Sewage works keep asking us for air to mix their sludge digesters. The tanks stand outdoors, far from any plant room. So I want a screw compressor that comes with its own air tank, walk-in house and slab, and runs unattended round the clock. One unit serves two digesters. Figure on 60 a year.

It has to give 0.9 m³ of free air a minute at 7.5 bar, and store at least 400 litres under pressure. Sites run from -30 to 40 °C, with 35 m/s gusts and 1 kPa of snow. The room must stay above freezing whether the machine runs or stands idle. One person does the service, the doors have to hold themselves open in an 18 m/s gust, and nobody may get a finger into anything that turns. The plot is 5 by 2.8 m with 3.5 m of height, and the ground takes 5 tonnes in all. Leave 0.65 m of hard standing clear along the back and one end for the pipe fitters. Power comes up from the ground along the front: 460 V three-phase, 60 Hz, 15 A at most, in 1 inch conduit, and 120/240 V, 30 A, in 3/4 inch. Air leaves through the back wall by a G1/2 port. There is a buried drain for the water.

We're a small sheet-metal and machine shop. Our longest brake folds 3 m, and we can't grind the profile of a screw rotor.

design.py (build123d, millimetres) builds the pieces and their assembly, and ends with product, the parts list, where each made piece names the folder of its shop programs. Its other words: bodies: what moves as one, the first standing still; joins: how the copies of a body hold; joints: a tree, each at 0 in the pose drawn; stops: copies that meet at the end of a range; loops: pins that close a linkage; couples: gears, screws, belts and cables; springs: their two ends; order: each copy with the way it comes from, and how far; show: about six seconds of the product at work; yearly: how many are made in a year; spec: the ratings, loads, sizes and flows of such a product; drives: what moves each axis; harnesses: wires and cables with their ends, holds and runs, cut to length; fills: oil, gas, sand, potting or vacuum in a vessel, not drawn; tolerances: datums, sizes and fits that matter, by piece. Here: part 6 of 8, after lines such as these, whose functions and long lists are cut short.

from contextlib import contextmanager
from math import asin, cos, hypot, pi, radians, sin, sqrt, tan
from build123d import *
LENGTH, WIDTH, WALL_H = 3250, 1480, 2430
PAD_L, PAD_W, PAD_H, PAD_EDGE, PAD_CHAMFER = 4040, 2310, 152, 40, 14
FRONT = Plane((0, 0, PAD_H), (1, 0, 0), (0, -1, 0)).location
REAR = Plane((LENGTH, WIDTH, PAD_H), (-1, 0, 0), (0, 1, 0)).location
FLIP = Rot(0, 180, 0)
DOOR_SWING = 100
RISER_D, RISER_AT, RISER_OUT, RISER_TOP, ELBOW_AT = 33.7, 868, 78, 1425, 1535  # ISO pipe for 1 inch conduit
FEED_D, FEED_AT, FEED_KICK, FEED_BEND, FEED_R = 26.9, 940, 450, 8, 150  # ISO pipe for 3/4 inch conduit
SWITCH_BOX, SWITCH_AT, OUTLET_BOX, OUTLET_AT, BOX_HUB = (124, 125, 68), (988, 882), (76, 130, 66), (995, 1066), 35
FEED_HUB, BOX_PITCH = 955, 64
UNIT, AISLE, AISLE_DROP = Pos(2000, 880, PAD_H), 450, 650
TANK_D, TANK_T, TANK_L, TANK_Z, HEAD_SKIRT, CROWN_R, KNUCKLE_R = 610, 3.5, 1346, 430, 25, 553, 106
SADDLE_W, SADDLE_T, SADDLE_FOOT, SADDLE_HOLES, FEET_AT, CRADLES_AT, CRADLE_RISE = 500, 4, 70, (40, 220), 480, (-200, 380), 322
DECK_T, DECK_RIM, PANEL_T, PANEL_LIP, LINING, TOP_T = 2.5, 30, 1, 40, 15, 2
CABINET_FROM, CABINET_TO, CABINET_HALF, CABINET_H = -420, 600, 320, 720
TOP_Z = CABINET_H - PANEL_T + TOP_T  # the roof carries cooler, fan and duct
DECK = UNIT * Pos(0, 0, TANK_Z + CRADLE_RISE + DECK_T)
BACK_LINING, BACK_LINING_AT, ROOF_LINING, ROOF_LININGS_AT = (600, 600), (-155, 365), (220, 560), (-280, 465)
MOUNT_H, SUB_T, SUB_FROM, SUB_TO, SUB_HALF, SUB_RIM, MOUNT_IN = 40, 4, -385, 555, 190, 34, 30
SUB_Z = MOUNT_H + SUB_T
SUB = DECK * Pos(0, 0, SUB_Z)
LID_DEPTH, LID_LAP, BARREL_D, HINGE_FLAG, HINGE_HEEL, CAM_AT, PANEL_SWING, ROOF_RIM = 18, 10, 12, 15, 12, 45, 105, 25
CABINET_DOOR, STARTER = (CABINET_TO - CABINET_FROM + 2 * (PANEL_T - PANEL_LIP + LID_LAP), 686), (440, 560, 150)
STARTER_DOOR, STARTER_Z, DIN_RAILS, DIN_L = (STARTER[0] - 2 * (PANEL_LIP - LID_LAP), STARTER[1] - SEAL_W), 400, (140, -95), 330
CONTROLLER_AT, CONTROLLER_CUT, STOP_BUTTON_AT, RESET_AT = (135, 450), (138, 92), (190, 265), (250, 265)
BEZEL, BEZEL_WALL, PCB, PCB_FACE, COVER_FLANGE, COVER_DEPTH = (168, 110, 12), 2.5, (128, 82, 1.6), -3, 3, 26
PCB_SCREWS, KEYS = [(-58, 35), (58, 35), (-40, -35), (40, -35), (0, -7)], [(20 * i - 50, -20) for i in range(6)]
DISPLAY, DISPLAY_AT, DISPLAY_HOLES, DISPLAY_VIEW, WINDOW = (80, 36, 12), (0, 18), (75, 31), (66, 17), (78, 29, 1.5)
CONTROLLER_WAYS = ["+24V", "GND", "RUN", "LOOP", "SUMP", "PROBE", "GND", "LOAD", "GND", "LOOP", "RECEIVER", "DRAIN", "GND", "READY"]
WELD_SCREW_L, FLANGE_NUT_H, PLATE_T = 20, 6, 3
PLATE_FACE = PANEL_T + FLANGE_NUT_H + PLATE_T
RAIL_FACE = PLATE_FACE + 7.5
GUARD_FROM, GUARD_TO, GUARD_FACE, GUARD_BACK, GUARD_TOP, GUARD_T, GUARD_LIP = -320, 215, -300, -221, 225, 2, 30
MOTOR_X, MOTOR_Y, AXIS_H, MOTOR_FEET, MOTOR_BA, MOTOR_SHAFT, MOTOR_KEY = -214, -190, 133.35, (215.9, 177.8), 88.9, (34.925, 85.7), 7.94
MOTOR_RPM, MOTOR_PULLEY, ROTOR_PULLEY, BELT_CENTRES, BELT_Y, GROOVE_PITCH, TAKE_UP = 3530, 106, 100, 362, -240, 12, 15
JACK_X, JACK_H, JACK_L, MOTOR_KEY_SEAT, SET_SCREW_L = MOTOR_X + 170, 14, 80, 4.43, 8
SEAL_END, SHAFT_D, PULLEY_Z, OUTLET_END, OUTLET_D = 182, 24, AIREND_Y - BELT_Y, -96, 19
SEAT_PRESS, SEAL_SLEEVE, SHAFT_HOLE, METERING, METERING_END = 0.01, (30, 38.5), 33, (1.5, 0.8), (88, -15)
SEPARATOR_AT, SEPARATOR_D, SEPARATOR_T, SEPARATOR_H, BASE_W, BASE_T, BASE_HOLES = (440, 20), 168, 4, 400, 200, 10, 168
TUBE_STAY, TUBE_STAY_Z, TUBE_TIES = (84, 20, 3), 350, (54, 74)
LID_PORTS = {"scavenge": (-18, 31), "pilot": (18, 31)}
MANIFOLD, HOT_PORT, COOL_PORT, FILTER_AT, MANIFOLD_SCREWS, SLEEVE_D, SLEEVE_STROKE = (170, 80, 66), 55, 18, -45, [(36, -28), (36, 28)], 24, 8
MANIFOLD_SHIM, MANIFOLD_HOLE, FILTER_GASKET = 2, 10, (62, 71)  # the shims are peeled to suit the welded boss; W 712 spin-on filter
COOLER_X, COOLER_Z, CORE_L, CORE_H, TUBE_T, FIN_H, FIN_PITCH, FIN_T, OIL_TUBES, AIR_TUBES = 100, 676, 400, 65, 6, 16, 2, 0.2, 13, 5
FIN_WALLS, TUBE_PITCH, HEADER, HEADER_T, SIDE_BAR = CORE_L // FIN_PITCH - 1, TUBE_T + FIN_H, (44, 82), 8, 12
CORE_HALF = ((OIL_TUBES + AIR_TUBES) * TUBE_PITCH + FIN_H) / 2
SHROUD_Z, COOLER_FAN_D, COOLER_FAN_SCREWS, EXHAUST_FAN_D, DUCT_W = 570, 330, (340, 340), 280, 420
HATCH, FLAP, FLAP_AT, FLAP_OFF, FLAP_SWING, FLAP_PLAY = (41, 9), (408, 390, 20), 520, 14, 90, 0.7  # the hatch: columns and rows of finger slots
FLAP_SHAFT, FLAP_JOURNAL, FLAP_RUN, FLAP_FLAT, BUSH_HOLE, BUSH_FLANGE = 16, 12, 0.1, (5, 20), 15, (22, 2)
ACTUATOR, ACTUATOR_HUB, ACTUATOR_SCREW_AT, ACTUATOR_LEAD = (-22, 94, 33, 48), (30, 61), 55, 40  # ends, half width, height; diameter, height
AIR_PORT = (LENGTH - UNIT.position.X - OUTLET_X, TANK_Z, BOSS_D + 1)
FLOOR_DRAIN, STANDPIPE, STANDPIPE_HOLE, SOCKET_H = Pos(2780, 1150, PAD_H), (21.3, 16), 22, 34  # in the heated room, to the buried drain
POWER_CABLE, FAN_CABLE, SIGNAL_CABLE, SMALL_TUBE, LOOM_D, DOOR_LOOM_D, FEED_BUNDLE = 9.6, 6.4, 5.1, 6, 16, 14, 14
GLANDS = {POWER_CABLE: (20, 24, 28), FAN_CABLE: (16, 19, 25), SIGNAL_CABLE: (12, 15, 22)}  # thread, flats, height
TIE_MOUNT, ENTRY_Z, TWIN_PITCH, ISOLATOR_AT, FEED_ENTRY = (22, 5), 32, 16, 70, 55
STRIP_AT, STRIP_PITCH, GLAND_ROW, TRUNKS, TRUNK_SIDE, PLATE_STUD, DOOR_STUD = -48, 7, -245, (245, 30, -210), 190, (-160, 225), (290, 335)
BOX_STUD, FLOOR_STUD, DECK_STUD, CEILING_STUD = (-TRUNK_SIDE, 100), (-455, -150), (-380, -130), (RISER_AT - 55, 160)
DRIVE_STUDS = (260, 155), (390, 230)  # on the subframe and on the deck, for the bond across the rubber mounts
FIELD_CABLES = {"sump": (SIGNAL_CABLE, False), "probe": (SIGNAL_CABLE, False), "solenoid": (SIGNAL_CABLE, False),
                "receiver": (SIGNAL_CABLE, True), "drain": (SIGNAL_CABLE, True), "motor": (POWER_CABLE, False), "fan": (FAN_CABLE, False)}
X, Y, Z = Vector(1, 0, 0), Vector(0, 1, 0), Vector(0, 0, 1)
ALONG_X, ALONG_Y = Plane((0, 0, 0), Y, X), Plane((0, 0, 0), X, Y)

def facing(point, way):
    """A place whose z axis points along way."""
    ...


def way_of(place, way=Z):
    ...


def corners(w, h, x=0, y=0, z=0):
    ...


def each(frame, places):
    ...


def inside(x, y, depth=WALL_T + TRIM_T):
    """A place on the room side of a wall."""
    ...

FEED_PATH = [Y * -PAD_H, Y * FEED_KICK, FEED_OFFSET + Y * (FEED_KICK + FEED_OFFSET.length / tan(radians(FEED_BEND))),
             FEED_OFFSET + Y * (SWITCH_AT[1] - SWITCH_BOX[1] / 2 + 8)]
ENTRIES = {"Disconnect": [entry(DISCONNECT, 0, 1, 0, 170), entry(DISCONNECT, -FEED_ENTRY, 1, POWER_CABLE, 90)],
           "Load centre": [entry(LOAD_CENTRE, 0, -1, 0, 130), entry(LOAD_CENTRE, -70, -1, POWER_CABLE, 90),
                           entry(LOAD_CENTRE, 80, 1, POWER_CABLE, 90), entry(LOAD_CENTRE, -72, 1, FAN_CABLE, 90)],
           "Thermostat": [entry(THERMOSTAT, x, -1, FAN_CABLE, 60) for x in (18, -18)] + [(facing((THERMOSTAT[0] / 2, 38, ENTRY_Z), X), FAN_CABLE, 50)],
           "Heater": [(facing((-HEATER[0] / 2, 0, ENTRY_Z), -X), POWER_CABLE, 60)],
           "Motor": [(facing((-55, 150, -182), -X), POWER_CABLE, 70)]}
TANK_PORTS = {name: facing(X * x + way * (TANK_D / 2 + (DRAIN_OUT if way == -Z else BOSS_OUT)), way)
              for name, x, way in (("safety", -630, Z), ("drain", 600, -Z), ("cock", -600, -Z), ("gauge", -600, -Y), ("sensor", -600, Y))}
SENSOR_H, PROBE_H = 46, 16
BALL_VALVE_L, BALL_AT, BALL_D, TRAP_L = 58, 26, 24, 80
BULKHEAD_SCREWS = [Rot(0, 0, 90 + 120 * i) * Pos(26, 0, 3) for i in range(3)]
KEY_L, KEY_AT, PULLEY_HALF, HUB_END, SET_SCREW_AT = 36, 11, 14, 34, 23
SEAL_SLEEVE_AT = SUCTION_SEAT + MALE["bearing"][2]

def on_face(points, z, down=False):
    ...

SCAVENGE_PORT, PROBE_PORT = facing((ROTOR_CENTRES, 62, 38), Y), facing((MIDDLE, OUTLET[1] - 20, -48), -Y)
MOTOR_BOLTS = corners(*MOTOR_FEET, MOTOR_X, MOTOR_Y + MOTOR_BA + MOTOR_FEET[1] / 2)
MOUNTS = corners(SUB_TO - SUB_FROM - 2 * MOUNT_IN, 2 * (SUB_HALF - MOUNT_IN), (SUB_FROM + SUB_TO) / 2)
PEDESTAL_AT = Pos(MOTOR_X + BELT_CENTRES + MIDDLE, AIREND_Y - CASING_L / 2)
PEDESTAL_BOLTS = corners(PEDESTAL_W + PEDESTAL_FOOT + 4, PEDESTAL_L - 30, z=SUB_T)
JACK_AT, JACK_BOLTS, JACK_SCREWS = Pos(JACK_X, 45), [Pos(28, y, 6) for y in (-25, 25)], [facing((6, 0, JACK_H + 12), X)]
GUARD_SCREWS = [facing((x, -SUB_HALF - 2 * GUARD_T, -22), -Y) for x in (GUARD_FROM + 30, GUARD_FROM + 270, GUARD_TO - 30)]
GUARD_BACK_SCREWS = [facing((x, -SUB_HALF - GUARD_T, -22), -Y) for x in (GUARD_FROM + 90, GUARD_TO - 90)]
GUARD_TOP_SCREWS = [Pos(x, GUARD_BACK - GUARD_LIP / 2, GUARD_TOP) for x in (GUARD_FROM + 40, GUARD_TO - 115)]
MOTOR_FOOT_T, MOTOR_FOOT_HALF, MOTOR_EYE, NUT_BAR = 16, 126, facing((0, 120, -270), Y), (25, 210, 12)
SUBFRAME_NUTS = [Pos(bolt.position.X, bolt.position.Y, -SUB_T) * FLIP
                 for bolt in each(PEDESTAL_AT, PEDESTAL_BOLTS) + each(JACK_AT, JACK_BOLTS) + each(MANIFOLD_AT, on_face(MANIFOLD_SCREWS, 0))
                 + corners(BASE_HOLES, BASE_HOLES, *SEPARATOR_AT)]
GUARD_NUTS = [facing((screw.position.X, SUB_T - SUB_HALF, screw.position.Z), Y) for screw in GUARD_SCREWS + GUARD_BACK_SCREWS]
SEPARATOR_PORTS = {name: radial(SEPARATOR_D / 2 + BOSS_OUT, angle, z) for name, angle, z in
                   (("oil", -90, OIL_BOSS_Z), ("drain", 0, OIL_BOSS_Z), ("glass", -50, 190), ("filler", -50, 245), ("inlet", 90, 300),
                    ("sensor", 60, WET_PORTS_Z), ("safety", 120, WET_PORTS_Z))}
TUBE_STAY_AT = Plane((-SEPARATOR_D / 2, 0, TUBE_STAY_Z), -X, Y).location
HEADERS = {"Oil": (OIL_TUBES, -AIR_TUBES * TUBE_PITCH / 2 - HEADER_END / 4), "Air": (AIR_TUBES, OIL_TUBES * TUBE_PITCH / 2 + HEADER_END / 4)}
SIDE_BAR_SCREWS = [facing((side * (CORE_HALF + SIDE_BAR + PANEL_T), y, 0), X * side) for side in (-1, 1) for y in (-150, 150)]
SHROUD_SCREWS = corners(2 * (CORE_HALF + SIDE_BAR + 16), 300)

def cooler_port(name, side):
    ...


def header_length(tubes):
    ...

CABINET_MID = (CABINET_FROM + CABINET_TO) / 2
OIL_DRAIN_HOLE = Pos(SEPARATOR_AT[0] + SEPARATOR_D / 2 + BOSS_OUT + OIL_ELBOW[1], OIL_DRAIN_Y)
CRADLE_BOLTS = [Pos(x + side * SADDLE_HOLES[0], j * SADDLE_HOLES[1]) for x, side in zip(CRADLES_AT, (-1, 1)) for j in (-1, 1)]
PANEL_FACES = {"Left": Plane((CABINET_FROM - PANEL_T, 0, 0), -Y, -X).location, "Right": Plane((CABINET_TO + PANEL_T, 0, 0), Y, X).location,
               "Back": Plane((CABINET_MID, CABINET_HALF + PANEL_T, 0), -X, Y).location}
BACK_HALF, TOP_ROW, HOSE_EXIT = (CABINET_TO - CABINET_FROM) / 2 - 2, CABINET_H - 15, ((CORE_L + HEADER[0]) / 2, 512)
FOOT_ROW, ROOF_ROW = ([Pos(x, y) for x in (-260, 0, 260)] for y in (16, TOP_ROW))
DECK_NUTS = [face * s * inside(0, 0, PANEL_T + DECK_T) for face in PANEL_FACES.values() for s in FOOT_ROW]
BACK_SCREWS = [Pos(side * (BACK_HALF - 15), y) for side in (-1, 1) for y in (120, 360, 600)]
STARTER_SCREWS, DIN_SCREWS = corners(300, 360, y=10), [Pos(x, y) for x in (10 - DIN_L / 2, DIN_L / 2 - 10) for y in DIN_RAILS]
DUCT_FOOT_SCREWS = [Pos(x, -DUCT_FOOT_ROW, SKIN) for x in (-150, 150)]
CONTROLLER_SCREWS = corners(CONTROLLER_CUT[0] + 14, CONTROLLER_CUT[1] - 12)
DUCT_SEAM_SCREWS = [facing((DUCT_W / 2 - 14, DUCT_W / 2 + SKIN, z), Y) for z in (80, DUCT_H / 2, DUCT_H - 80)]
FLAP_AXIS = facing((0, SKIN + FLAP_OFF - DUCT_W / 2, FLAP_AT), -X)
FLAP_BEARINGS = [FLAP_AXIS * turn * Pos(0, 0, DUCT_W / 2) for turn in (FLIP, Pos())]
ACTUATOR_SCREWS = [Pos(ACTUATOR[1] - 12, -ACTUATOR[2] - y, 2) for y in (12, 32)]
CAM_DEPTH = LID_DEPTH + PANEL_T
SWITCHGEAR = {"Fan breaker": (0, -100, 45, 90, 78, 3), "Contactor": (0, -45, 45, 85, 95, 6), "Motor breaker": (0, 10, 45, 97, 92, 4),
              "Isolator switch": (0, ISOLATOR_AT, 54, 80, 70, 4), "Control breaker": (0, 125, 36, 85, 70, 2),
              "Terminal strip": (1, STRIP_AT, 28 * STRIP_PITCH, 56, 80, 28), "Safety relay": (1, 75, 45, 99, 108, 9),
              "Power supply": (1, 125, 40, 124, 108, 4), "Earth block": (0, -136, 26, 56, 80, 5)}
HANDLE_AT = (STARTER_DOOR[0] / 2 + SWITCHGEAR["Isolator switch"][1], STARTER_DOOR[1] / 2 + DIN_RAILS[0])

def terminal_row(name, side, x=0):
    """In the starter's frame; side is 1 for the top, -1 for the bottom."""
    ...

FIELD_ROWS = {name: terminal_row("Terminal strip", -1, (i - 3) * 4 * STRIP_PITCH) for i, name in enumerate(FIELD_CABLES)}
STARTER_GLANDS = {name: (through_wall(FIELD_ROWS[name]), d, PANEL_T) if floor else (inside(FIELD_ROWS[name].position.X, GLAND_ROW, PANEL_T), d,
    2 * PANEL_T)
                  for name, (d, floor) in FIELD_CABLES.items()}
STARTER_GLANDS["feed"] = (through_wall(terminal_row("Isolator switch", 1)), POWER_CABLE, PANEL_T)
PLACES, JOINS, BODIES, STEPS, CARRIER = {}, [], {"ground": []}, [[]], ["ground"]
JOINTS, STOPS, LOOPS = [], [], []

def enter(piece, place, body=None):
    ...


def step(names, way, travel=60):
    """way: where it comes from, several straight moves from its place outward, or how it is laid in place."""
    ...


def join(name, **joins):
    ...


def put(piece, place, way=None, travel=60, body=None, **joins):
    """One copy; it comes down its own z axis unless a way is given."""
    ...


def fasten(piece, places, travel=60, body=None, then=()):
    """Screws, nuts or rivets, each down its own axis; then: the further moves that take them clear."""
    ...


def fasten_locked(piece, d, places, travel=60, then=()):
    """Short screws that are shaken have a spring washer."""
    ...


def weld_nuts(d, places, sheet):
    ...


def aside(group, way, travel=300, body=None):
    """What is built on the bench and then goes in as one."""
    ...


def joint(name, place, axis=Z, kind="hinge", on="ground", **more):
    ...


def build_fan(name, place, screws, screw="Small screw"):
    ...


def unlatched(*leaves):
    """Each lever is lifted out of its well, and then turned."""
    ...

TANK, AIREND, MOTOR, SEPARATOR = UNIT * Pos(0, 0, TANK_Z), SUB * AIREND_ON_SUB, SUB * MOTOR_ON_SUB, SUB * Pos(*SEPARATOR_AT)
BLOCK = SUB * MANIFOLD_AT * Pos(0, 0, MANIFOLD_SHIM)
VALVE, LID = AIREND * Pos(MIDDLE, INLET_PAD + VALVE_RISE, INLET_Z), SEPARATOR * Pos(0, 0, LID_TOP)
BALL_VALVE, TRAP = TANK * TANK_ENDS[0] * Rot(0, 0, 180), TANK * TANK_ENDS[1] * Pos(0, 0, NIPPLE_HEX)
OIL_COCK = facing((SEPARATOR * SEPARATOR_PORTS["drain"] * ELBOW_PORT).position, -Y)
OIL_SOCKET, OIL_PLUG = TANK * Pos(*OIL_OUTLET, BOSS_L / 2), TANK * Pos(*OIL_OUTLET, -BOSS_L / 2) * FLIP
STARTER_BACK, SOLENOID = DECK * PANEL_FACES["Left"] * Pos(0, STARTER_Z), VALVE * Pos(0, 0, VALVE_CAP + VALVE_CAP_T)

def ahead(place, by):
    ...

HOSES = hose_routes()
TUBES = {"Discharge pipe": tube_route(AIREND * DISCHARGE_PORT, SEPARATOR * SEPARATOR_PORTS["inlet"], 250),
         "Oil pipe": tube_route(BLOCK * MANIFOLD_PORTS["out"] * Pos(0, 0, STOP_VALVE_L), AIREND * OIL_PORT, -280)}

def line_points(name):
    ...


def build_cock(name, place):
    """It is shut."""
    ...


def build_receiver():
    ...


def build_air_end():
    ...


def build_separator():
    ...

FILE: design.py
def build_drive():
    frame = put("Subframe", SUB)
    weld_nuts(8, each(SUB, SUBFRAME_NUTS), frame)
    weld_nuts(6, each(SUB, GUARD_NUTS), frame)
    earth_stud(SUB * Pos(*DRIVE_STUDS[0]), frame)
    with aside("air end", Z, 400):
        build_air_end()
    fasten_locked("Bolt M8x16", 8, each(SUB * PEDESTAL_AT, PEDESTAL_BOLTS), 30)
    with aside("separator", Z, 500):
        build_separator()
    for bolt in corners(BASE_HOLES, BASE_HOLES):
        fasten_locked("Bolt M8x25", 8, [SEPARATOR * bolt * Pos(0, 0, BASE_T)], 30, then=[X * bolt.position.X / 3, Z * 600])
    for place in each(BLOCK, on_face(MANIFOLD_SCREWS, -MANIFOLD_SHIM)):
        put("Manifold shim", place, X, 65)
    fasten_locked("Cap screw M8x80", 8, each(BLOCK, on_face(MANIFOLD_SCREWS, MANIFOLD[2])), 90)
    put("Jack bracket", SUB * JACK_AT)
    fasten_locked("Bolt M8x20", 8, each(SUB * JACK_AT, JACK_BOLTS))
    step([enter("Motor", MOTOR), enter("Motor shaft", MOTOR, "motor")], Z, 400)
    put("Eyebolt", MOTOR * MOTOR_EYE)
    joint("motor", MOTOR)
    jack = SUB * JACK_AT * JACK_SCREWS[0]
    with aside("belt jack", X, JACK_L + 5):
        put("Jack screw", jack * Pos(0, 0, JACK_L - 6 - (JACK_X - MOTOR_X - MOTOR_FOOT_HALF)))
        put("Nut M10", jack, -X, JACK_L)
    for bolt in MOTOR_BOLTS[::2]:
        put("Nut bar", SUB * bolt * Pos(0, MOTOR_FEET[1] / 2, -SUB_T), -Z)
    for bolt in MOTOR_BOLTS:
        fasten_locked("Bolt M10x35", 10, [SUB * bolt * Pos(0, 0, MOTOR_FOOT_T)], 40, then=[X * (bolt.position.X - MOTOR_X) / 3, Z * 400])
    with aside("guard back", -Y, 120):
        back = put("Guard back", SUB)
        for nut in fasten("Clinch nut", [SUB * screw * inside(0, 0, 2 * GUARD_T) for screw in GUARD_TOP_SCREWS]):
            join(nut, press=back)
    fasten("Guard bolt", each(SUB, GUARD_BACK_SCREWS))
    put("Pulley spacer", AIREND * Pos(0, 0, SEAL_SLEEVE_AT + SEAL_SLEEVE[1]), body="male rotor")
    for name, (place, body, (_, _, _, key_top), key_h) in PULLEYS.items():
        put(f"{name} key", place * facing((0, key_top - key_h, KEY_AT), Y), travel=20, body=body)
        put(f"{name} pulley", place, body=body)
        put("Set screw", place * facing((0, key_top + SET_SCREW_L, SET_SCREW_AT), Y), travel=20, body=body)
    for side in (-1, 1):
        put("Belt", PULLEYS["Motor"][0] * Pos(0, 0, side * GROOVE_PITCH / 2), "wound")  # laid on with the motor slid in
    for (name, (a, _, _)), unions in zip(TUBES.items(), (["Discharge union-1", "Discharge union-2"], ["Oil union-1", "Oil stop valve-1"])):
        put(name, Pos(line_points(name)[0]), way_of(a), 20, crimp=unions)  # held by cutting rings under the unions' nuts
    put("Belt guard", SUB, -Y, 120)
    fasten("Guard bolt", each(SUB, GUARD_SCREWS + GUARD_TOP_SCREWS), 20)


# place, body, (pitch diameter, bore, key's width, key's top), key's height
PULLEYS = {"Motor": (MOTOR * Pos(0, 0, MOTOR_Y - BELT_Y), "motor",
                     (MOTOR_PULLEY, MOTOR_SHAFT[0], MOTOR_KEY, MOTOR_SHAFT[0] / 2 - MOTOR_KEY_SEAT + MOTOR_KEY), MOTOR_KEY),
           "Rotor": (AIREND * Pos(0, 0, PULLEY_Z), "male rotor", (ROTOR_PULLEY, SHAFT_D, 8, SHAFT_D / 2 + 3), 7)}


def build_cooler():
    core, tubes = DECK * Pos(COOLER_X, 0, COOLER_Z), []
    with aside("cooler core", Z):
        last = put("Side bar", core * Pos(-CORE_HALF - SIDE_BAR / 2))
        for i in range(OIL_TUBES + AIR_TUBES + 1):
            x = i * TUBE_PITCH - CORE_HALF
            last = put("Cooler fin", core * Plane((x, FIN_PITCH - CORE_L / 2, -CORE_H / 2), Y, X).location, braze=last)
            if i < OIL_TUBES + AIR_TUBES:
                last = put("Cooler tube", core * Pos(x + FIN_H + TUBE_T / 2), X, braze=last)
                tubes.append(last)
        put("Side bar", core * Pos(CORE_HALF + SIDE_BAR / 2), X, braze=last)
        plates = {side: put("Tube plate", core * facing((0, side * CORE_L / 2, 0), Y * side), braze=tubes) for side in (-1, 1)}
    lanes = {side: core * Pos(0, side * (CORE_L + HEADER[0]) / 2) * Rot(0, 0, 90 - 90 * side) for side in plates}
    baffles = {side: put("Header baffle", Pos((OIL_TUBES - AIR_TUBES) * TUBE_PITCH / 2) * lanes[side] * ALONG_X.location, Y * side, weld=plate)
               for side, plate in plates.items()}
    for end, (name, (count, x)) in zip((-1, 1), HEADERS.items()):
        for side, plate in plates.items():
            place = Pos(x) * lanes[side]
            with aside(f"{'front' if side < 0 else 'rear'} {name.lower()} header", Y * side, 60):
                header = put(f"{name} header", place, weld=[plate, baffles[side]])  # TIG
                put("Header cap", facing(place.position + X * end * header_length(count) / 2, X * end), weld=[header, plate])
                put("Cooler boss", DECK * cooler_port(name, side), weld=header)


def build_panel_door(name, frame, size, fittings):
    """A lift-off door on two weld-on hinges, with a quarter-turn cam lock."""
    door, lock = f"{name.lower()} door", f"{name.lower()} lock"
    out, spindle = way_of(frame), frame * Pos(size[0] - CAM_AT, size[1] / 2)
    with aside(door + " leaf", [Z * 21, way_of(frame, -X) * 8.5, out * 200], body=door):
        sheet = put(f"{name} door", frame)
        for place in panel_hinges(frame, size):
            put("Hinge socket", place, weld=sheet)
        fittings(sheet)
        step([enter("Lock body", spindle), enter("Lock insert", spindle, lock)], out)
        put("Lock nut", spindle * Pos(0, 0, -PANEL_T) * FLIP)
        put("Lock cam", spindle * Pos(0, 0, -CAM_DEPTH), -out, 20, lock)
        fasten("Cam screw", [spindle * Pos(0, 0, -CAM_DEPTH - 2.5) * FLIP], 20, lock)
    house = {**unlatched("left", "right"), "left door": DOOR_SWING, "right door": DOOR_SWING} if name == "Cabinet" else {}
    joint(door, panel_hinges(frame, size)[0], -Z, range=[0, PANEL_SWING], after={**house, lock: 90}, lifts_off=True)
    joint(lock, spindle, on=door, range=[0, 90])


def panel_hinges(frame, size):
    return [frame * facing((-HINGE_FLAG, y, BARREL_D / 2 - LID_DEPTH), Y) for y in (80, size[1] - 80)]


CABINET_FACE = DECK * Plane((CABINET_MID - CABINET_DOOR[0] / 2, -CABINET_HALF - LID_DEPTH, 18), X, -Y).location
STARTER_FACE = STARTER_BACK * Pos(-STARTER_DOOR[0] / 2, -STARTER_DOOR[1] / 2, STARTER[2] + LID_DEPTH)
UNDER_STARTER, UNDER_DECK, EARTHS = DECK * Pos(*FLOOR_STUD, STARTER_Z - STARTER[1] / 2) * FLIP, DECK * Pos(*DECK_STUD, -DECK_T) * FLIP, {}


def earth_stud(place, sheet, then=(), name=None):
    stud, = fasten("Earth stud", [place], then=then)
    join(stud, weld=sheet)
    EARTHS[name or sheet] = stud
    fasten("Nut M6", [place * Pos(0, 0, 4)], then=then)

def build_controller():
    front = STARTER_FACE * Pos(*CONTROLLER_AT)
    board, back = front * Pos(0, 0, PCB_FACE) * FLIP, front * inside(0, 0, PANEL_T)
    with aside("controller", way_of(front)):
        bezel = put("Controller bezel", front)
        put("Display window", front * Pos(*DISPLAY_AT, BEZEL[2]), glue=bezel)
        with aside("fitted board", way_of(board)):
            copy = put("Controller board", board)
            put("Display", front * Pos(*DISPLAY_AT, PCB_FACE), solder=copy)
            for place in each(front, on_face(KEYS, PCB_FACE)):
                put("Key switch", place, solder=copy)
        fasten("Board screw", each(board, on_face(PCB_SCREWS, PCB[2])))
    put("Controller cover", back)
    fasten("Small screw", each(back * Pos(0, 0, COVER_FLANGE), CONTROLLER_SCREWS))


def build_starter():
    def controls(sheet):
        build_controller()
        for piece, at in (("Emergency stop", STOP_BUTTON_AT), ("Reset button", RESET_AT), ("Switch handle", HANDLE_AT)):
            put(piece, STARTER_FACE * Pos(*at))
            put("Button nut", STARTER_FACE * inside(*at, PANEL_T))
        earth_stud(STARTER_FACE * inside(*DOOR_STUD, PANEL_T), sheet)
        runs.extend(wire_starter_door(sheet))

    with aside("starter box", -X):
        box = put("Starter box", STARTER_BACK)
        ends = [put("Starter top", STARTER_BACK, Z, weld=box), put("Starter floor", STARTER_BACK, -Z, weld=box)]
        for place in panel_hinges(STARTER_FACE, STARTER_DOOR):
            put("Hinge pin", place, -X, weld=box)
        earth_stud(STARTER_BACK * Pos(*BOX_STUD, PANEL_T), box, [Y * -60, X * -200])
        earth_stud(UNDER_STARTER, ends[1])
        put("Starter door seal", STARTER_BACK * Pos(0, 0, STARTER[2]), glue=[box, *ends])
    fasten("Flange nut", each(STARTER_BACK * Pos(0, 0, PANEL_T), STARTER_SCREWS), 200)
    face = STARTER_BACK * Pos(0, 0, PLATE_FACE)
    with aside("mounting plate", -X):
        earth_stud(face * Pos(*PLATE_STUD), put("Starter plate", face * Pos(0, 0, -PLATE_T)))
        rails = [put("DIN rail", face * Pos(0, y)) for y in DIN_RAILS]
        fasten("Rail screw", each(face * Pos(0, 0, 1), DIN_SCREWS))
    fasten("Flange nut", each(face, STARTER_SCREWS), 200)
    for name, (rail, x, *_) in SWITCHGEAR.items():
        put(name, STARTER_BACK * Pos(x, DIN_RAILS[rail], RAIL_FACE), travel=200, snap=rails[rail])
    runs = wire_starter()
    wire_compressor()
    lay_small_tubes()
    build_panel_door("Starter", STARTER_FACE, STARTER_DOOR, controls)
    loop = ["box loop", corner("box loop") - Z * 150, corner("door loop", z=spot("box loop").Z - 150), "door loop"]
    ways = [{"cover": "spiral"}] + [{"dressed": True} if len(run) > 2 else {} for run in runs]
    harness("Starter wiring", 18, [loop, *runs], ways, wires=starter_wires(), after=HOLDS["box loop"]["tie"])


def build_cabinet():
    left, right, back = (DECK * face for face in PANEL_FACES.values())
    with aside("left panel", -X, 100):
        panel = put("Left end panel", left)
        for place in panel_hinges(CABINET_FACE, CABINET_DOOR):
            put("Hinge pin", place, -Y, weld=panel)
        for screw in fasten("Weld screw", [STARTER_BACK * s * inside(0, 0, PANEL_T) for s in STARTER_SCREWS]):
            join(screw, weld=panel)  # projection welds
        for side in (-1, 1):
            put("End lining", left * Pos(side * 235, 365, -PANEL_T), X, glue=panel)
    put("Right end panel", right)
    roof = DECK * Pos(0, 0, TOP_Z)
    with aside("cooling module", Z, 400):
        with aside("cooler", Z):
            build_cooler()
        fasten("Thread insert", [DECK * Pos(COOLER_X, 0, COOLER_Z) * screw * Pos(0, 0, -PANEL_T - SIDE_BAR) for screw in SIDE_BAR_SCREWS])
        with aside("shroud", -Z, 200):
            shroud = put("Shroud", DECK * Pos(COOLER_X, 0, SHROUD_Z))
            nuts = each(DECK, corners(*COOLER_FAN_SCREWS, COOLER_X, 0, SHROUD_Z + PANEL_T))
            for nut in fasten("Clinch nut", nuts + each(roof * inside(COOLER_X, 0, TOP_T + PANEL_T), SHROUD_SCREWS)):
                join(nut, press=shroud)
        fasten("Flange bolt", each(DECK * Pos(COOLER_X, 0, COOLER_Z), SIDE_BAR_SCREWS))
        build_fan("Cooler fan", DECK * Pos(COOLER_X, 0, SHROUD_Z) * FLIP, COOLER_FAN_SCREWS, "Flange bolt")
        lid = put("Cabinet roof", roof)
        for x in ROOF_LININGS_AT:
            put("Roof lining", roof * Pos(x, 0, -TOP_T), -Z, 220, glue=lid)
        fasten("Flange bolt", each(roof * Pos(COOLER_X), SHROUD_SCREWS))
    for name in list(HOSES)[:4]:
        lay_hose(name)
    put("Grommet", right * Pos(*HOSE_EXIT), [X * 20, Y * 60])
    build_starter()
    with aside("lined back", [Z * -24, Y * 100]):
        panel = put("Back panel", back)
        put("Back lining", back * Pos(*BACK_LINING_AT, -PANEL_T), -Y, glue=panel)
    fasten("Panel screw", [face * s for face in (left, right, back) for s in FOOT_ROW])  # their teeth bond the panels to the deck
    fasten("Small screw", [face * s * Pos(0, 0, TOP_T) for face in (left, right, back) for s in ROOF_ROW] + each(back, BACK_SCREWS))
    build_panel_door("Cabinet", CABINET_FACE, CABINET_DOOR,
                     lambda sheet: put("Door lining", CABINET_FACE * Pos(CABINET_DOOR[0] / 2 - 32, CABINET_DOOR[1] / 2, -PANEL_T), Y, glue=sheet))
    with aside("duct", Z):
        halves = [roof * Pos(COOLER_X) * Rot(0, 0, angle) for angle in (0, 180)]
        axis, (idle, driven) = halves[0] * FLAP_AXIS, each(halves[0], FLAP_BEARINGS)
        put("Flap bush", idle, -X, DUCT_W, snap=put("Front duct half", halves[0]))
        with aside("flap", -X, DUCT_W + 20, "winter flap"):
            flap = put("Winter flap", axis)
            put("Flap shaft", axis, Z, weld=flap)  # TIG
        with aside("rear duct half", -X, DUCT_W + 80):
            put("Flap bush", driven, X, snap=put("Duct half", halves[1]))
        fasten("Small screw", [half * s for half in halves for s in DUCT_SEAM_SCREWS])
    fasten("Small screw", [half * s for half in halves for s in DUCT_FOOT_SCREWS])
    step([enter("Flap actuator", driven), enter("Actuator hub", driven, "winter flap")], -X, 80)
    put("Set screw", driven * facing((-FLAP_FLAT[0] - SET_SCREW_L, 0, ACTUATOR_SCREW_AT), -X), travel=20, body="winter flap")
    fasten("Small screw", each(driven, ACTUATOR_SCREWS))
    tie("duct", "Duct half-1", (driven * Pos(ACTUATOR_LEAD, -200)).position, -X, Z, FAN_CABLE)
    joint("winter flap", axis, -Z, range=[0, FLAP_SWING])
    STOPS.append({"joint": "winter flap", "at": 0, "between": [flap, "Front duct half-1"]})


def lay_hose(name):
    ends = []
    for place in HOSES[name][::2]:
        out = [Y * (CABINET_HALF if place.position.Y > DECK.position.Y else -CABINET_HALF)]
        ends += fasten("Hose end", [place], 25, then=out if place.position.Z > DECK.position.Z else ())
    put(name, Pos(line_points(name)[0]), "threaded", crimp=ends)


def build_compressor():
    build_receiver()
    with aside("deck", Z):
        deck = put("Deck", DECK)
        weld_nuts(5, each(DECK, DECK_NUTS), deck)
        earth_stud(UNDER_DECK, deck)
        earth_stud(DECK * Pos(*DRIVE_STUDS[1]), deck, name="deck top")
        for mount in MOUNTS:
            put("Isolator", DECK * mount)
        fasten_locked("Bolt M8x16", 8, [DECK * Pos(0, 0, -DECK_T) * mount * FLIP for mount in MOUNTS])
    fasten_locked("Bolt M10x20", 10, each(DECK, CRADLE_BOLTS))
    for bolt in CRADLE_BOLTS:
        fasten("Nut M10", [DECK * Pos(0, 0, -DECK_T - SADDLE_T) * bolt * FLIP], 20, then=[Y * bolt.position.Y])
    with aside("drive", Z, 500):
        build_drive()
    fasten_locked("Bolt M8x16", 8, each(SUB, MOUNTS), 30)
    put("Drain elbow", SEPARATOR * SEPARATOR_PORTS["drain"])
    build_cock("oil cock", OIL_COCK)
    lay_hose("Oil drain hose")
    put("Deck grommet", DECK * OIL_DRAIN_HOLE, [Z * 15, X * 60])
    put("Plug", OIL_PLUG)
    build_cabinet()


def build_outlets():
    put("Bulkhead", REAR * Pos(*AIR_PORT[:2]), travel=80)
    fasten("Sheet screw", each(REAR * Pos(*AIR_PORT[:2]), BULKHEAD_SCREWS))
    put("Standpipe", FLOOR_DRAIN, [Z * (PAD_H + 20), X * 250, Z * WALL_H], glue="Pad-1")  # set in resin mortar
    put("Drain fitting", FLOOR_DRAIN * Pos(0, 0, SOCKET_H))
    lay_hose("Outlet hose")
    lay_drains()


# ---- Cables and small tubes ---------------------------------------------------------------
# Ends and holds are entered by name. A run lists them in turn, with the corners that it is led round.
ENDS, HOLDS, HARNESSES = {}, {}, []
STANDS_OUT = {"ferrule": 5, "screw": 2, "ring M6": 12, "M12 4": 40, "board plug": 10}
PHASES = {"L1": "black", "L2": "brown", "L3": "grey", "PE": "green-yellow"}
SINGLE_PHASE, PAIR = {"L": "black", "N": "white", "PE": "green-yellow"}, {"+": "brown", "-": "blue"}


def end(name, copy, place, by, **more):
    ENDS[name] = {"on": copy, "by": by, "at": list(place.position), "out": list(way_of(place)), "row": list(way_of(place, X)), **more}
    return name


def tie(name, host, point, off, along, d, then=()):
    """A mount bonded to host at point, whose face looks toward off."""
    copy = put("Tie mount", Plane(point, along, off).location, [off * 20, *then], body=next(b for b in BODIES if host in BODIES[b]), glue=host)
    HOLDS[name] = {"tie": copy, "at": list(Vector(point) + off * (TIE_MOUNT[1] + d / 2)), "along": list(along)}
    return name


def gland(name, place, d, then=()):
    size, _, height = GLANDS[d]
    HOLDS[name] = {"by": fasten(f"Gland M{size}", [place], 12, then=then)[0], "at": list(ahead(place, height - 6)), "along": list(way_of(place))}
    return name


def spot(stop):
    if stop in ENDS:
        return Vector(ENDS[stop]["at"]) + Vector(ENDS[stop]["out"]) * STANDS_OUT.get(ENDS[stop].get("by", "board plug"), 0)
    return Vector(HOLDS[stop]["at"])


def corner(stop, x=None, y=None, z=None):
    """A stop's point with some of its coordinates replaced."""
    return Vector(*(old if new is None else new for old, new in zip(spot(stop), (x, y, z))))


def measured(run, radius):
    """The run with its free lengths, and the middle of each bend in place of its corner."""
    points, via, bends, length = [spot(s) if isinstance(s, str) else Vector(s) for s in run], [run[0]], [], 0
    for i, stop in enumerate(run[1:], 1):
        back = points[i - 1] - points[i]
        length += back.length
        if isinstance(stop, str):
            via += [round(length, 1), *bends, stop]
            bends, length = [], 0
        else:
            on = points[i + 1] - points[i]
            half = radians(180 - back.get_angle(on)) / 2
            length -= 2 * radius * (tan(half) - half)
            bends.append([round(v, 1) for v in points[i] + (back.normalized() + on.normalized()).normalized() * radius * (1 / cos(half) - 1)])
    return via


def harness(name, radius, runs, ways=None, **content):
    """ways: for each run, how it is dressed or what it lies in."""
    stops = [stop for run in runs for stop in run if isinstance(stop, str)]
    HARNESSES.append({"name": name, "ends": {s: ENDS[s] for s in stops if s in ENDS}, "holds": {s: HOLDS[s] for s in stops if s in HOLDS},
                      "runs": [{"via": measured(run, radius), **way} for run, way in zip(runs, ways or [{}] * len(runs))], **content})


def cable(name, kind, d, first, last, cores, amps):
    return {"kind": kind, "d": d, "from": first, "to": last,
            "cores": [[net if net == "PE" else f"{name} {net}", str(pin), str(pin), colour, amps * (net != "PE")]
                      for pin, (net, colour) in enumerate(cores.items(), 1)]}


def lay(name, kind, d, run, cores=None, amps=0, **more):
    """A harness of one cable or tube."""
    line = cable(name, kind, d, run[0], run[-1], cores, amps) if cores else {"kind": kind, "d": d, "from": run[0], "to": run[-1]}
    harness(name, max(32, 4 * d) if cores else 4 * d, [run], cables=[line], **more)


def bond(name, first, between, last, **more):
    harness(name, 25, [[first, *between, last]], wires=[["PE", f"{first}.1", f"{last}.1", "4 mm2 green-yellow flex", 0]], **more)


def enter_unit(name, piece, number, entry, then):
    """The terminals in a bought unit, and the gland before them."""
    place, d, depth = ENTRIES[piece][entry]
    place = PLACES[piece][number - 1] * place
    terminals = end(name, f"{piece}-{number}", place * Pos(0, 0, -depth), "screw", pitch=7)
    return [terminals, gland(name + " gland", place, d, then)] if d else [terminals]


def wire_starter():
    def at(x, y, z=0):
        return (STARTER_BACK * Pos(x, y, z)).position

    def hold(name, x, y, along, d=LOOM_D):
        host, z = ("Starter box-1", PANEL_T) if abs(x) == TRUNK_SIDE else ("Starter plate-1", PLATE_FACE)
        return tie(name, host, at(x, y, z), -X, along, d, [X * -110, Y * x / 5, X * -200])

    def terminals(gear, side, name=None, x=0):
        _, _, width, _, _, poles = SWITCHGEAR[gear]
        return end(name or f"{gear} {'top' if side > 0 else 'foot'}", gear + "-1", STARTER_BACK * terminal_row(gear, side, x), "ferrule",
                   pitch=width / poles)

    def branch(start, *where):
        row = terminals(*where)
        return [start, corner(row, z=spot(start).Z), row]

    top, middle, foot = TRUNKS
    upper = [gear for gear, (rail, *_) in SWITCHGEAR.items() if rail == 0 and gear != "Earth block"]
    over = {gear: hold(f"over {gear}", SWITCHGEAR[gear][1] + 30, top, Y) for gear in upper if gear != "Isolator switch"}
    under = {gear: hold(f"under {gear}", SWITCHGEAR[gear][1] + 30, middle, Y) for gear in upper[:-1]}
    first, fork, low = hold("first", -160, middle, Y), hold("fork", 155, middle, Y), hold("low", 155, foot, Y, 6)
    rise, hinge = hold("rise", TRUNK_SIDE, DIN_RAILS[0], Z), hold("box loop", -TRUNK_SIDE, -20, Z)
    stud = end("earth", EARTHS["Starter plate-1"], facing(at(*PLATE_STUD, PLATE_FACE + 2), -Y), "ring M6", row=[-1, 0, 0])
    runs = [list(pair) for row in ([*over.values()], [first, *under.values(), fork]) for pair in zip(row, row[1:])]
    runs += [[a, corner(b, z=spot(a).Z), b] for a, b in ((fork, rise), (over[upper[-1]], rise), (first, hinge))]
    box = end("box earth", EARTHS["Starter box-1"], facing(at(*BOX_STUD, PANEL_T + 2), -Z), "ring M6", row=[-1, 0, 0])
    runs += [[first, corner(first, y=spot(box).Y), box]]
    runs += [[fork, *[corner(rise, z=spot(stop).Z) for stop in (fork, low)], low]]
    runs += [branch(start, gear, 1) for gear, start in (*over.items(), ("Earth block", over[upper[0]]), ("Earth block", stud))]
    runs += [branch(start, gear, -1) for gear, start in (*under.items(), ("Earth block", first), ("Power supply", low))]
    lower = [("Terminal strip", 1, name, ways * STRIP_PITCH) for name, ways in (("inner ways", -8), ("outer ways", 2), ("power ways", 10))]
    starts = [first, under["Fan breaker"], under["Contactor"], under["Motor breaker"], fork]
    runs += [branch(start, *row) for start, row in zip(starts, lower + [("Safety relay", 1), ("Power supply", 1)])]
    supply, relay = "Power supply foot", terminals("Safety relay", -1)
    return runs + [["Power supply top", terminals("Control breaker", -1)],
                   [supply, corner(supply) - Z * 30, corner(relay, z=spot(supply).Z - 30), relay]]


def starter_wires():
    """The control wires share the power wires' loom, so they have the same insulation."""
    power, control = "2.5 mm2 black 600 V", "0.5 mm2 blue flex 600 V"
    earth, fan_earth = "2.5 mm2 green-yellow flex", "0.75 mm2 green-yellow flex"
    links = [("line", "Isolator switch foot", "Motor breaker top", 3, 12.5), ("line", "Isolator switch foot", "Control breaker top", 2, 0.3),
             ("guarded", "Motor breaker foot", "Contactor top", 3, 12.5), ("Motor cable", "Contactor foot", "power ways", 3, 12),
             ("Motor cable", "Contactor foot", "Fan breaker top", 3, 0.5), ("control", "Control breaker foot", "Power supply top", 2, 0.3)]
    wires = [[f"{net} L{i}", f"{a}.{i}", f"{b}.{i}", power, amps] for net, a, b, poles, amps in links for i in range(1, poles + 1)]
    wires += [[f"Cooler fan cable L{i}", f"Fan breaker foot.{i}", f"power ways.{4 + i}", "0.75 mm2 black 600 V", 0.5] for i in (1, 2, 3)]
    # Each earth has a wire and a clamp of its own on the block; power ways 4 and 8 of the strip are those of motor and fan.
    earths = {"top": ("earth.1", "Power supply top.3"), "foot": ("Isolator switch foot.4", "power ways.4", "power ways.8", "box earth.1", "door earth.1")}
    wires += [["PE", f"Earth block {row}.{i}", pin, fan_earth if pin == "power ways.8" else earth, 0]
              for row, pins in earths.items() for i, pin in enumerate(pins, 1)]
    wires += [[net, a, b, control, 1] for net, a, b in (
        ("+24V", "Power supply foot.1", "Safety relay foot.1"), ("GND", "Power supply foot.2", "Safety relay foot.2"),
        ("+24V", "Power supply foot.1", "controller.1"), ("GND", "Power supply foot.2", "controller.2"),
        ("RUN", "controller.3", "Safety relay top.7"), ("coil", "Safety relay top.8", "Contactor foot.5"),
        ("GND", "Contactor foot.4", "Power supply foot.3"),
        ("stop out", "Safety relay top.1", "stop.1"), ("stop back", "Safety relay top.2", "stop.2"),
        ("second stop out", "Safety relay top.3", "stop.3"), ("second stop back", "Safety relay top.4", "stop.4"),
        # The reset loop runs through the button and the contactor's break contact.
        ("reset out", "Safety relay top.5", "reset.1"), ("reset", "reset.2", "Contactor top.6"),
        ("reset back", "Contactor foot.6", "Safety relay top.6"),
        # READY runs through the relay's second contact and the motor breaker's auxiliary contact.
        ("+24V", "Power supply foot.4", "Safety relay foot.3"), ("released", "Safety relay top.9", "Motor breaker foot.4"),
        ("READY", "Motor breaker top.4", "controller.14"))]
    for i, name in enumerate(list(FIELD_CABLES)[:5]):
        ways, skip = ("inner ways", 4 * i) if i < 3 else ("outer ways", 4 * (i - 3))
        for pin, pole in enumerate(PAIR, 1):
            way, core = CONTROLLER_WAYS[2 + 2 * i + pin], f"{name.title()} cable {pole}"
            first, last = f"controller.{3 + 2 * i + pin}", f"{ways}.{skip + pin}"
            if way == "LOAD":  # through the contactor's make contact, so that every stop vents the sump
                wires += [[way, first, "Contactor top.5", control, 0.35], [core, "Contactor top.4", last, control, 0.35]]
            else:
                wires += [[f"{way}>{core}", first, last, control, 0.35]]
    return wires


def wire_starter_door(door):
    def at(x, y, z=-PANEL_T):
        return (STARTER_FACE * Pos(x, y, z)).position

    loop = tie("door loop", door, at(60, DOOR_STUD[1] - 50), X, Z, DOOR_LOOM_D)
    fork = tie("door fork", door, at(CONTROLLER_AT[0] - 35, DOOR_STUD[1]), X, Y, DOOR_LOOM_D)
    header = at(CONTROLLER_AT[0], CONTROLLER_AT[1] - PCB[1] / 2, PCB_FACE - PCB[2] - 3.6)
    ENDS["controller"] = {"board": "Controller board-1", "ref": "J1", "at": list(header), "out": list(-Z)}
    rows = ["controller"] + [end(name, copy, STARTER_FACE * facing((x, y + 11.1, -30), Y), "ferrule", pitch=4)
                             for name, copy, (x, y) in (("stop", "Emergency stop-1", STOP_BUTTON_AT), ("reset", "Reset button-1", RESET_AT))]
    stud = end("door earth", EARTHS[door], facing(at(*DOOR_STUD, -PANEL_T - 2), Y), "ring M6", row=[1, 0, 0])
    for row in (*rows, stud):
        ENDS[row]["after"] = "@starter door leaf"
    return [[loop, corner(loop, z=spot(fork).Z), fork], [fork, stud], *[[fork, corner(row, z=spot(fork).Z), row] for row in rows]]


def wire_compressor():
    def at(x, y, z=0):
        return DECK.position + Vector(x, y, z)

    back, front, start = [Y * 2 * CABINET_HALF], [Y * -2 * CABINET_HALF], {}
    for name, (place, d, wall) in STARTER_GLANDS.items():
        place = STARTER_BACK * place
        row = STARTER_BACK * FIELD_ROWS.get(name, terminal_row("Isolator switch", 1))
        terminals = end(name + " ways", "Isolator switch-1" if name == "feed" else "Terminal strip-1", row, "ferrule",
                        pitch=13.5 if name == "feed" else STRIP_PITCH)
        bend = [corner(terminals, z=place.position.Z)] * (wall > PANEL_T)
        start[name] = [terminals, *bend, gland(name + " gland", place, d, [X * 37, *front] if bend else ())]
        fasten(f"Gland nut M{GLANDS[d][0]}", [place * inside(0, 0, wall)], 12, then=[X * -300])
    motor = enter_unit("motor box", "Motor", 1, 0, back)
    lane, side = CABINET_HALF - 50, at(CABINET_FROM + 60, 0).X
    deck = [tie(f"deck {i}", "Deck-1", at(x, lane), Z, X, 11 if x < 100 else SIGNAL_CABLE, [Z * 20, *back])
            for i, x in enumerate((-250, -145, -40, 90, 220, 350, 480))]
    sub = [tie(f"subframe {i}", "Subframe-1", at(x, y, SUB_Z), Z, Y, SIGNAL_CABLE, back)
           for i, (x, y) in enumerate(((50, 130), (50, -50), (PEDESTAL_AT.position.X, 130), (50, 40)))]
    right = tie("right panel", "Right end panel-1", at(CABINET_TO, lane, 250), -X, Z, SIGNAL_CABLE, [X * -30, *back])
    left = tie("left panel", "Left end panel-1", corner("fan gland", x=at(CABINET_FROM, 0).X, z=at(0, 0, 390).Z), X, Z, FAN_CABLE, [X * 30, *back])
    outer = tie("under box", "Left end panel-1", at(CABINET_FROM - PANEL_T, 220, 55), -X, Y, SIGNAL_CABLE, back)
    under = [tie(f"under deck {i}", "Deck-1", at(x, lane + 25, -DECK_T), -Z, X, SIGNAL_CABLE, back) for i, x in enumerate(range(-340, 411, 150))]
    saddle = tie("saddle", "Saddle-2", UNIT.position + Vector(FEET_AT + SADDLE_T, 200, 100), X, Y, SIGNAL_CABLE, back)
    after = {"after": HOLDS[saddle]["tie"]}

    a, b = (end(f"{sheet} bond", EARTHS[sheet + "-1"], facing(ahead(place, 2), -X), "ring M6", row=[0, 0, -1])
            for sheet, place in (("Starter floor", UNDER_STARTER), ("Deck", UNDER_DECK)))
    bond("Deck bond", a, [corner(a) - X * 45, corner(a, z=spot(b).Z) - X * 45], b, **after)
    a = end("subframe bond", EARTHS["Subframe-1"], facing(at(*DRIVE_STUDS[0], SUB_Z + 2), Y), "ring M6", row=[0, 0, 1])
    b = end("deck top bond", EARTHS["deck top"], facing(at(*DRIVE_STUDS[1], 2), -X), "ring M6", row=[0, 0, 1])
    bond("Subframe bond", a, [corner(a, y=spot(b).Y), corner(b) - X * 45], b, **after)
    lay("Motor cable", "4x2.5 cable 600 V", POWER_CABLE,
        [*start["motor"], corner("motor gland", x=side + 8), corner(motor[1], x=side + 8), *motor[::-1]], PHASES, 12, **after)
    fan = end("cooler fan", "Cooler fan-1", facing(at(COOLER_X - 46, 0, SHROUD_Z - 90), -X), "lead")
    HOLDS["cooler guard"] = {"tie": "Cooler fan-1", "at": list(at(COOLER_X - 148, 0, SHROUD_Z - 80 - FAN_CABLE / 2)), "along": list(X)}
    lay("Cooler fan cable", "4x0.75 cable 600 V", FAN_CABLE,
        [*start["fan"], corner("fan gland", x=side + 8), corner(left) - Z * 40, left, corner(left, z=spot("cooler guard").Z), "cooler guard", fan],
        PHASES, 0.5, **after)

    sump = end("sump", "Pressure transducer-2", SEPARATOR * SEPARATOR_PORTS["sensor"] * Pos(0, 0, SENSOR_H), "M12 4")
    probe = end("probe", "Temperature probe-1", AIREND * PROBE_PORT * Pos(0, 0, PROBE_H), "lead")
    solenoid = end("solenoid", "Solenoid valve-1", SOLENOID * facing((-16, 38, 20), -X), "lead")
    names = ("sump", "probe", "solenoid")
    runs = [[*start[name], corner(name + " gland", x=side - 2 + 7 * i), corner(name + " gland", x=side - 2 + 7 * i, y=spot(deck[0]).Y),
             corner(deck[0], x=side - 2 + 7 * i), deck[0]] for i, name in enumerate(names)]
    runs += [[*deck, corner(right, z=spot(deck[-1]).Z), right, corner(right, z=spot(sump).Z), sump],
             [deck[2], corner(sub[0], y=spot(deck[2]).Y), sub[0], sub[3], sub[1], corner(sub[1]) - Y * 100,
              corner(sub[1], z=spot(solenoid).Z) - Y * 100, corner(solenoid, x=spot(sub[1]).X), solenoid],
             [deck[3], corner(sub[2], y=spot(deck[3]).Y), sub[2], corner(probe, z=spot(sub[2]).Z), probe]]
    harness("Cabinet cables", 32, runs, **after,
            cables=[cable(f"{name.title()} cable", "2x0.34 screened cable", SIGNAL_CABLE, name + " ways", name, PAIR, 0.35) for name in names])
    sensor = end("receiver", "Pressure transducer-1", TANK * TANK_PORTS["sensor"] * Pos(0, 0, SENSOR_H), "M12 4")
    lay("Receiver cable", "2x0.34 screened cable", SIGNAL_CABLE,
        [*start["receiver"], corner("receiver gland", z=spot(outer).Z), outer, corner(outer, y=spot(sensor).Y + 50), corner(sensor) + Y * 50,
         sensor], PAIR, 0.02, **after)
    drain = end("drain", "Drain valve-1", TANK * TANK_PORTS["drain"] * facing((50, -21, 33), -Y), "lead")
    beside = corner(saddle, y=TANK.position.Y + TANK_D / 2 + 35)
    lay("Drain cable", "2x0.34 screened cable", SIGNAL_CABLE,
        [*start["drain"], corner("drain gland") - Z * 75, corner(under[0], x=spot("drain gland").X), *under, corner(under[-1], x=beside.X), beside,
         saddle, corner(saddle) - Y * 100, corner(drain, y=spot(saddle).Y - 100), drain], PAIR, 0.35, **after)


def lay_small_tubes():
    """From the separator's lid, over its stay, to the air end and to the solenoid."""
    lines = {"scavenge": ("Scavenge fitting-1", "Push-in fitting-1", AIREND * SCAVENGE_PORT * Pos(0, 0, 20), 40),
             "pilot": ("Push-in fitting-2", "Solenoid valve-1", SOLENOID * facing((28, 0, 20), X), 62)}
    for (name, (fitting, copy, place, rise)), x in zip(lines.items(), TUBE_TIES):
        a, b = end(name + " out", fitting, LID * Pos(*LID_PORTS[name], 20), "fitting"), end(name + " in", copy, place, "fitting")
        held = name + " tie"
        HOLDS[held] = {"tie": "Tube stay-1", "at": list(ahead(SEPARATOR * TUBE_STAY_AT * Pos(x), (TUBE_STAY[2] + SMALL_TUBE) / 2)), "along": list(Z)}
        last = corner(b) + Z * 30 if name == "scavenge" else corner(b, x=spot(held).X)
        lay(f"{name.title()} line", "PTFE hose 6x4", SMALL_TUBE,
            [a, corner(a) + Z * rise, corner(held, z=spot(a).Z + rise), held, corner(held, z=last.Z), last, b], after="Belt guard-1")


def lay_drains():
    outlet = FLOOR_DRAIN * Pos(0, 0, SOCKET_H)
    tank = end("receiver drain", "Drain valve-1", TANK * TANK_PORTS["drain"] * facing((0, 32, 32), Y), "fitting")
    trap = end("separator drain", "Water separator-1", TRAP * facing((0, -182, TRAP_L / 2), -Y), "fitting")
    for side, first in ((-1, tank), (1, trap)):
        last = end(first + " outlet", "Drain fitting-1", outlet * Pos(side * TWIN_PITCH / 2, 0, 30), "fitting")
        way = [corner(tank) - Y * 60, corner(tank, x=spot(last).X) - Y * 60] if first == tank else [corner(trap, z=spot(last).Z + 70)]
        lay(first.capitalize(), "PU hose 6x4", SMALL_TUBE, [first, *way, corner(last) + Z * 60, last], after="Drain fitting-1")

def wire_conduits():
    def outside(x, y, out):
        return (FRONT * Pos(x, y, out)).position

    riser = end("460 V supply", "Riser conduit-1", facing(outside(RISER_AT, 10 - PAD_H, RISER_OUT), Z), "open", pitch=4)
    line, = enter_unit("disconnect line", "Disconnect", 1, 0, ())
    harness("Three-phase supply", 18, [[riser, outside(RISER_AT, ELBOW_AT, RISER_OUT), corner(line, z=PAD_H + ELBOW_AT), line]],
            [{"dressed": True, "in": "Riser conduit-1"}], after="Disconnect-1",
            wires=[[net, f"{riser}.{i}", f"{line}.{i}", f"2.5 mm2 {colour} 600 V", 12.8 * (net != "PE")]
                   for i, (net, colour) in enumerate(PHASES.items(), 1)])
    feed = end("120 V supply", "Feed conduit-1", facing(outside(FEED_AT, 10 - PAD_H, RISER_OUT), Z), "open", pitch=4)
    mains, = enter_unit("mains", "Load centre", 1, 0, ())
    socket = end("receptacle", "Receptacle-1", facing(outside(OUTLET_AT[0], OUTLET_AT[1] + 26, OUTLET_BOX[2] - 30), Y), "screw", pitch=8)
    HOLDS["nipple"] = {"at": list(outside(*SWITCH_AT, 0)), "along": list(Y)}
    runs = [[feed, *[outside(FEED_AT + x, y, RISER_OUT + z) for x, y, z in FEED_PATH[1:3]], outside(FEED_HUB, SWITCH_AT[1] - 28, BOX_HUB),
             outside(*SWITCH_AT, BOX_HUB), "nipple"],
            ["nipple", corner(mains, z=spot("nipple").Z), mains],
            ["nipple", outside(OUTLET_AT[0], SWITCH_AT[1], BOX_HUB), outside(OUTLET_AT[0], OUTLET_AT[1] - 36, BOX_HUB),
             outside(OUTLET_AT[0], OUTLET_AT[1] - 8, 12), outside(OUTLET_AT[0], OUTLET_AT[1] + 26, 12), socket]]
    wires = [[net, f"{feed}.{i}", f"{mains}.{i}", f"6 mm2 {colour}", 22 * (net != "PE")]
             for i, (net, colour) in enumerate({"A": "black", "B": "red", "N": "white", "PE": "green-yellow"}.items(), 1)]
    wires += [[net, f"{mains}.{i + 4}", f"{socket}.{i}", f"2.5 mm2 {colour}", 10 * (net != "PE")]
              for i, (net, colour) in enumerate(SINGLE_PHASE.items(), 1)]
    ways = [{"dressed": True, "in": "Feed conduit-1"}, {"dressed": True}, {"dressed": True, "cover": "sleeve"}]
    harness("House supply", 17, runs, ways, wires=wires, after="Load centre-1")
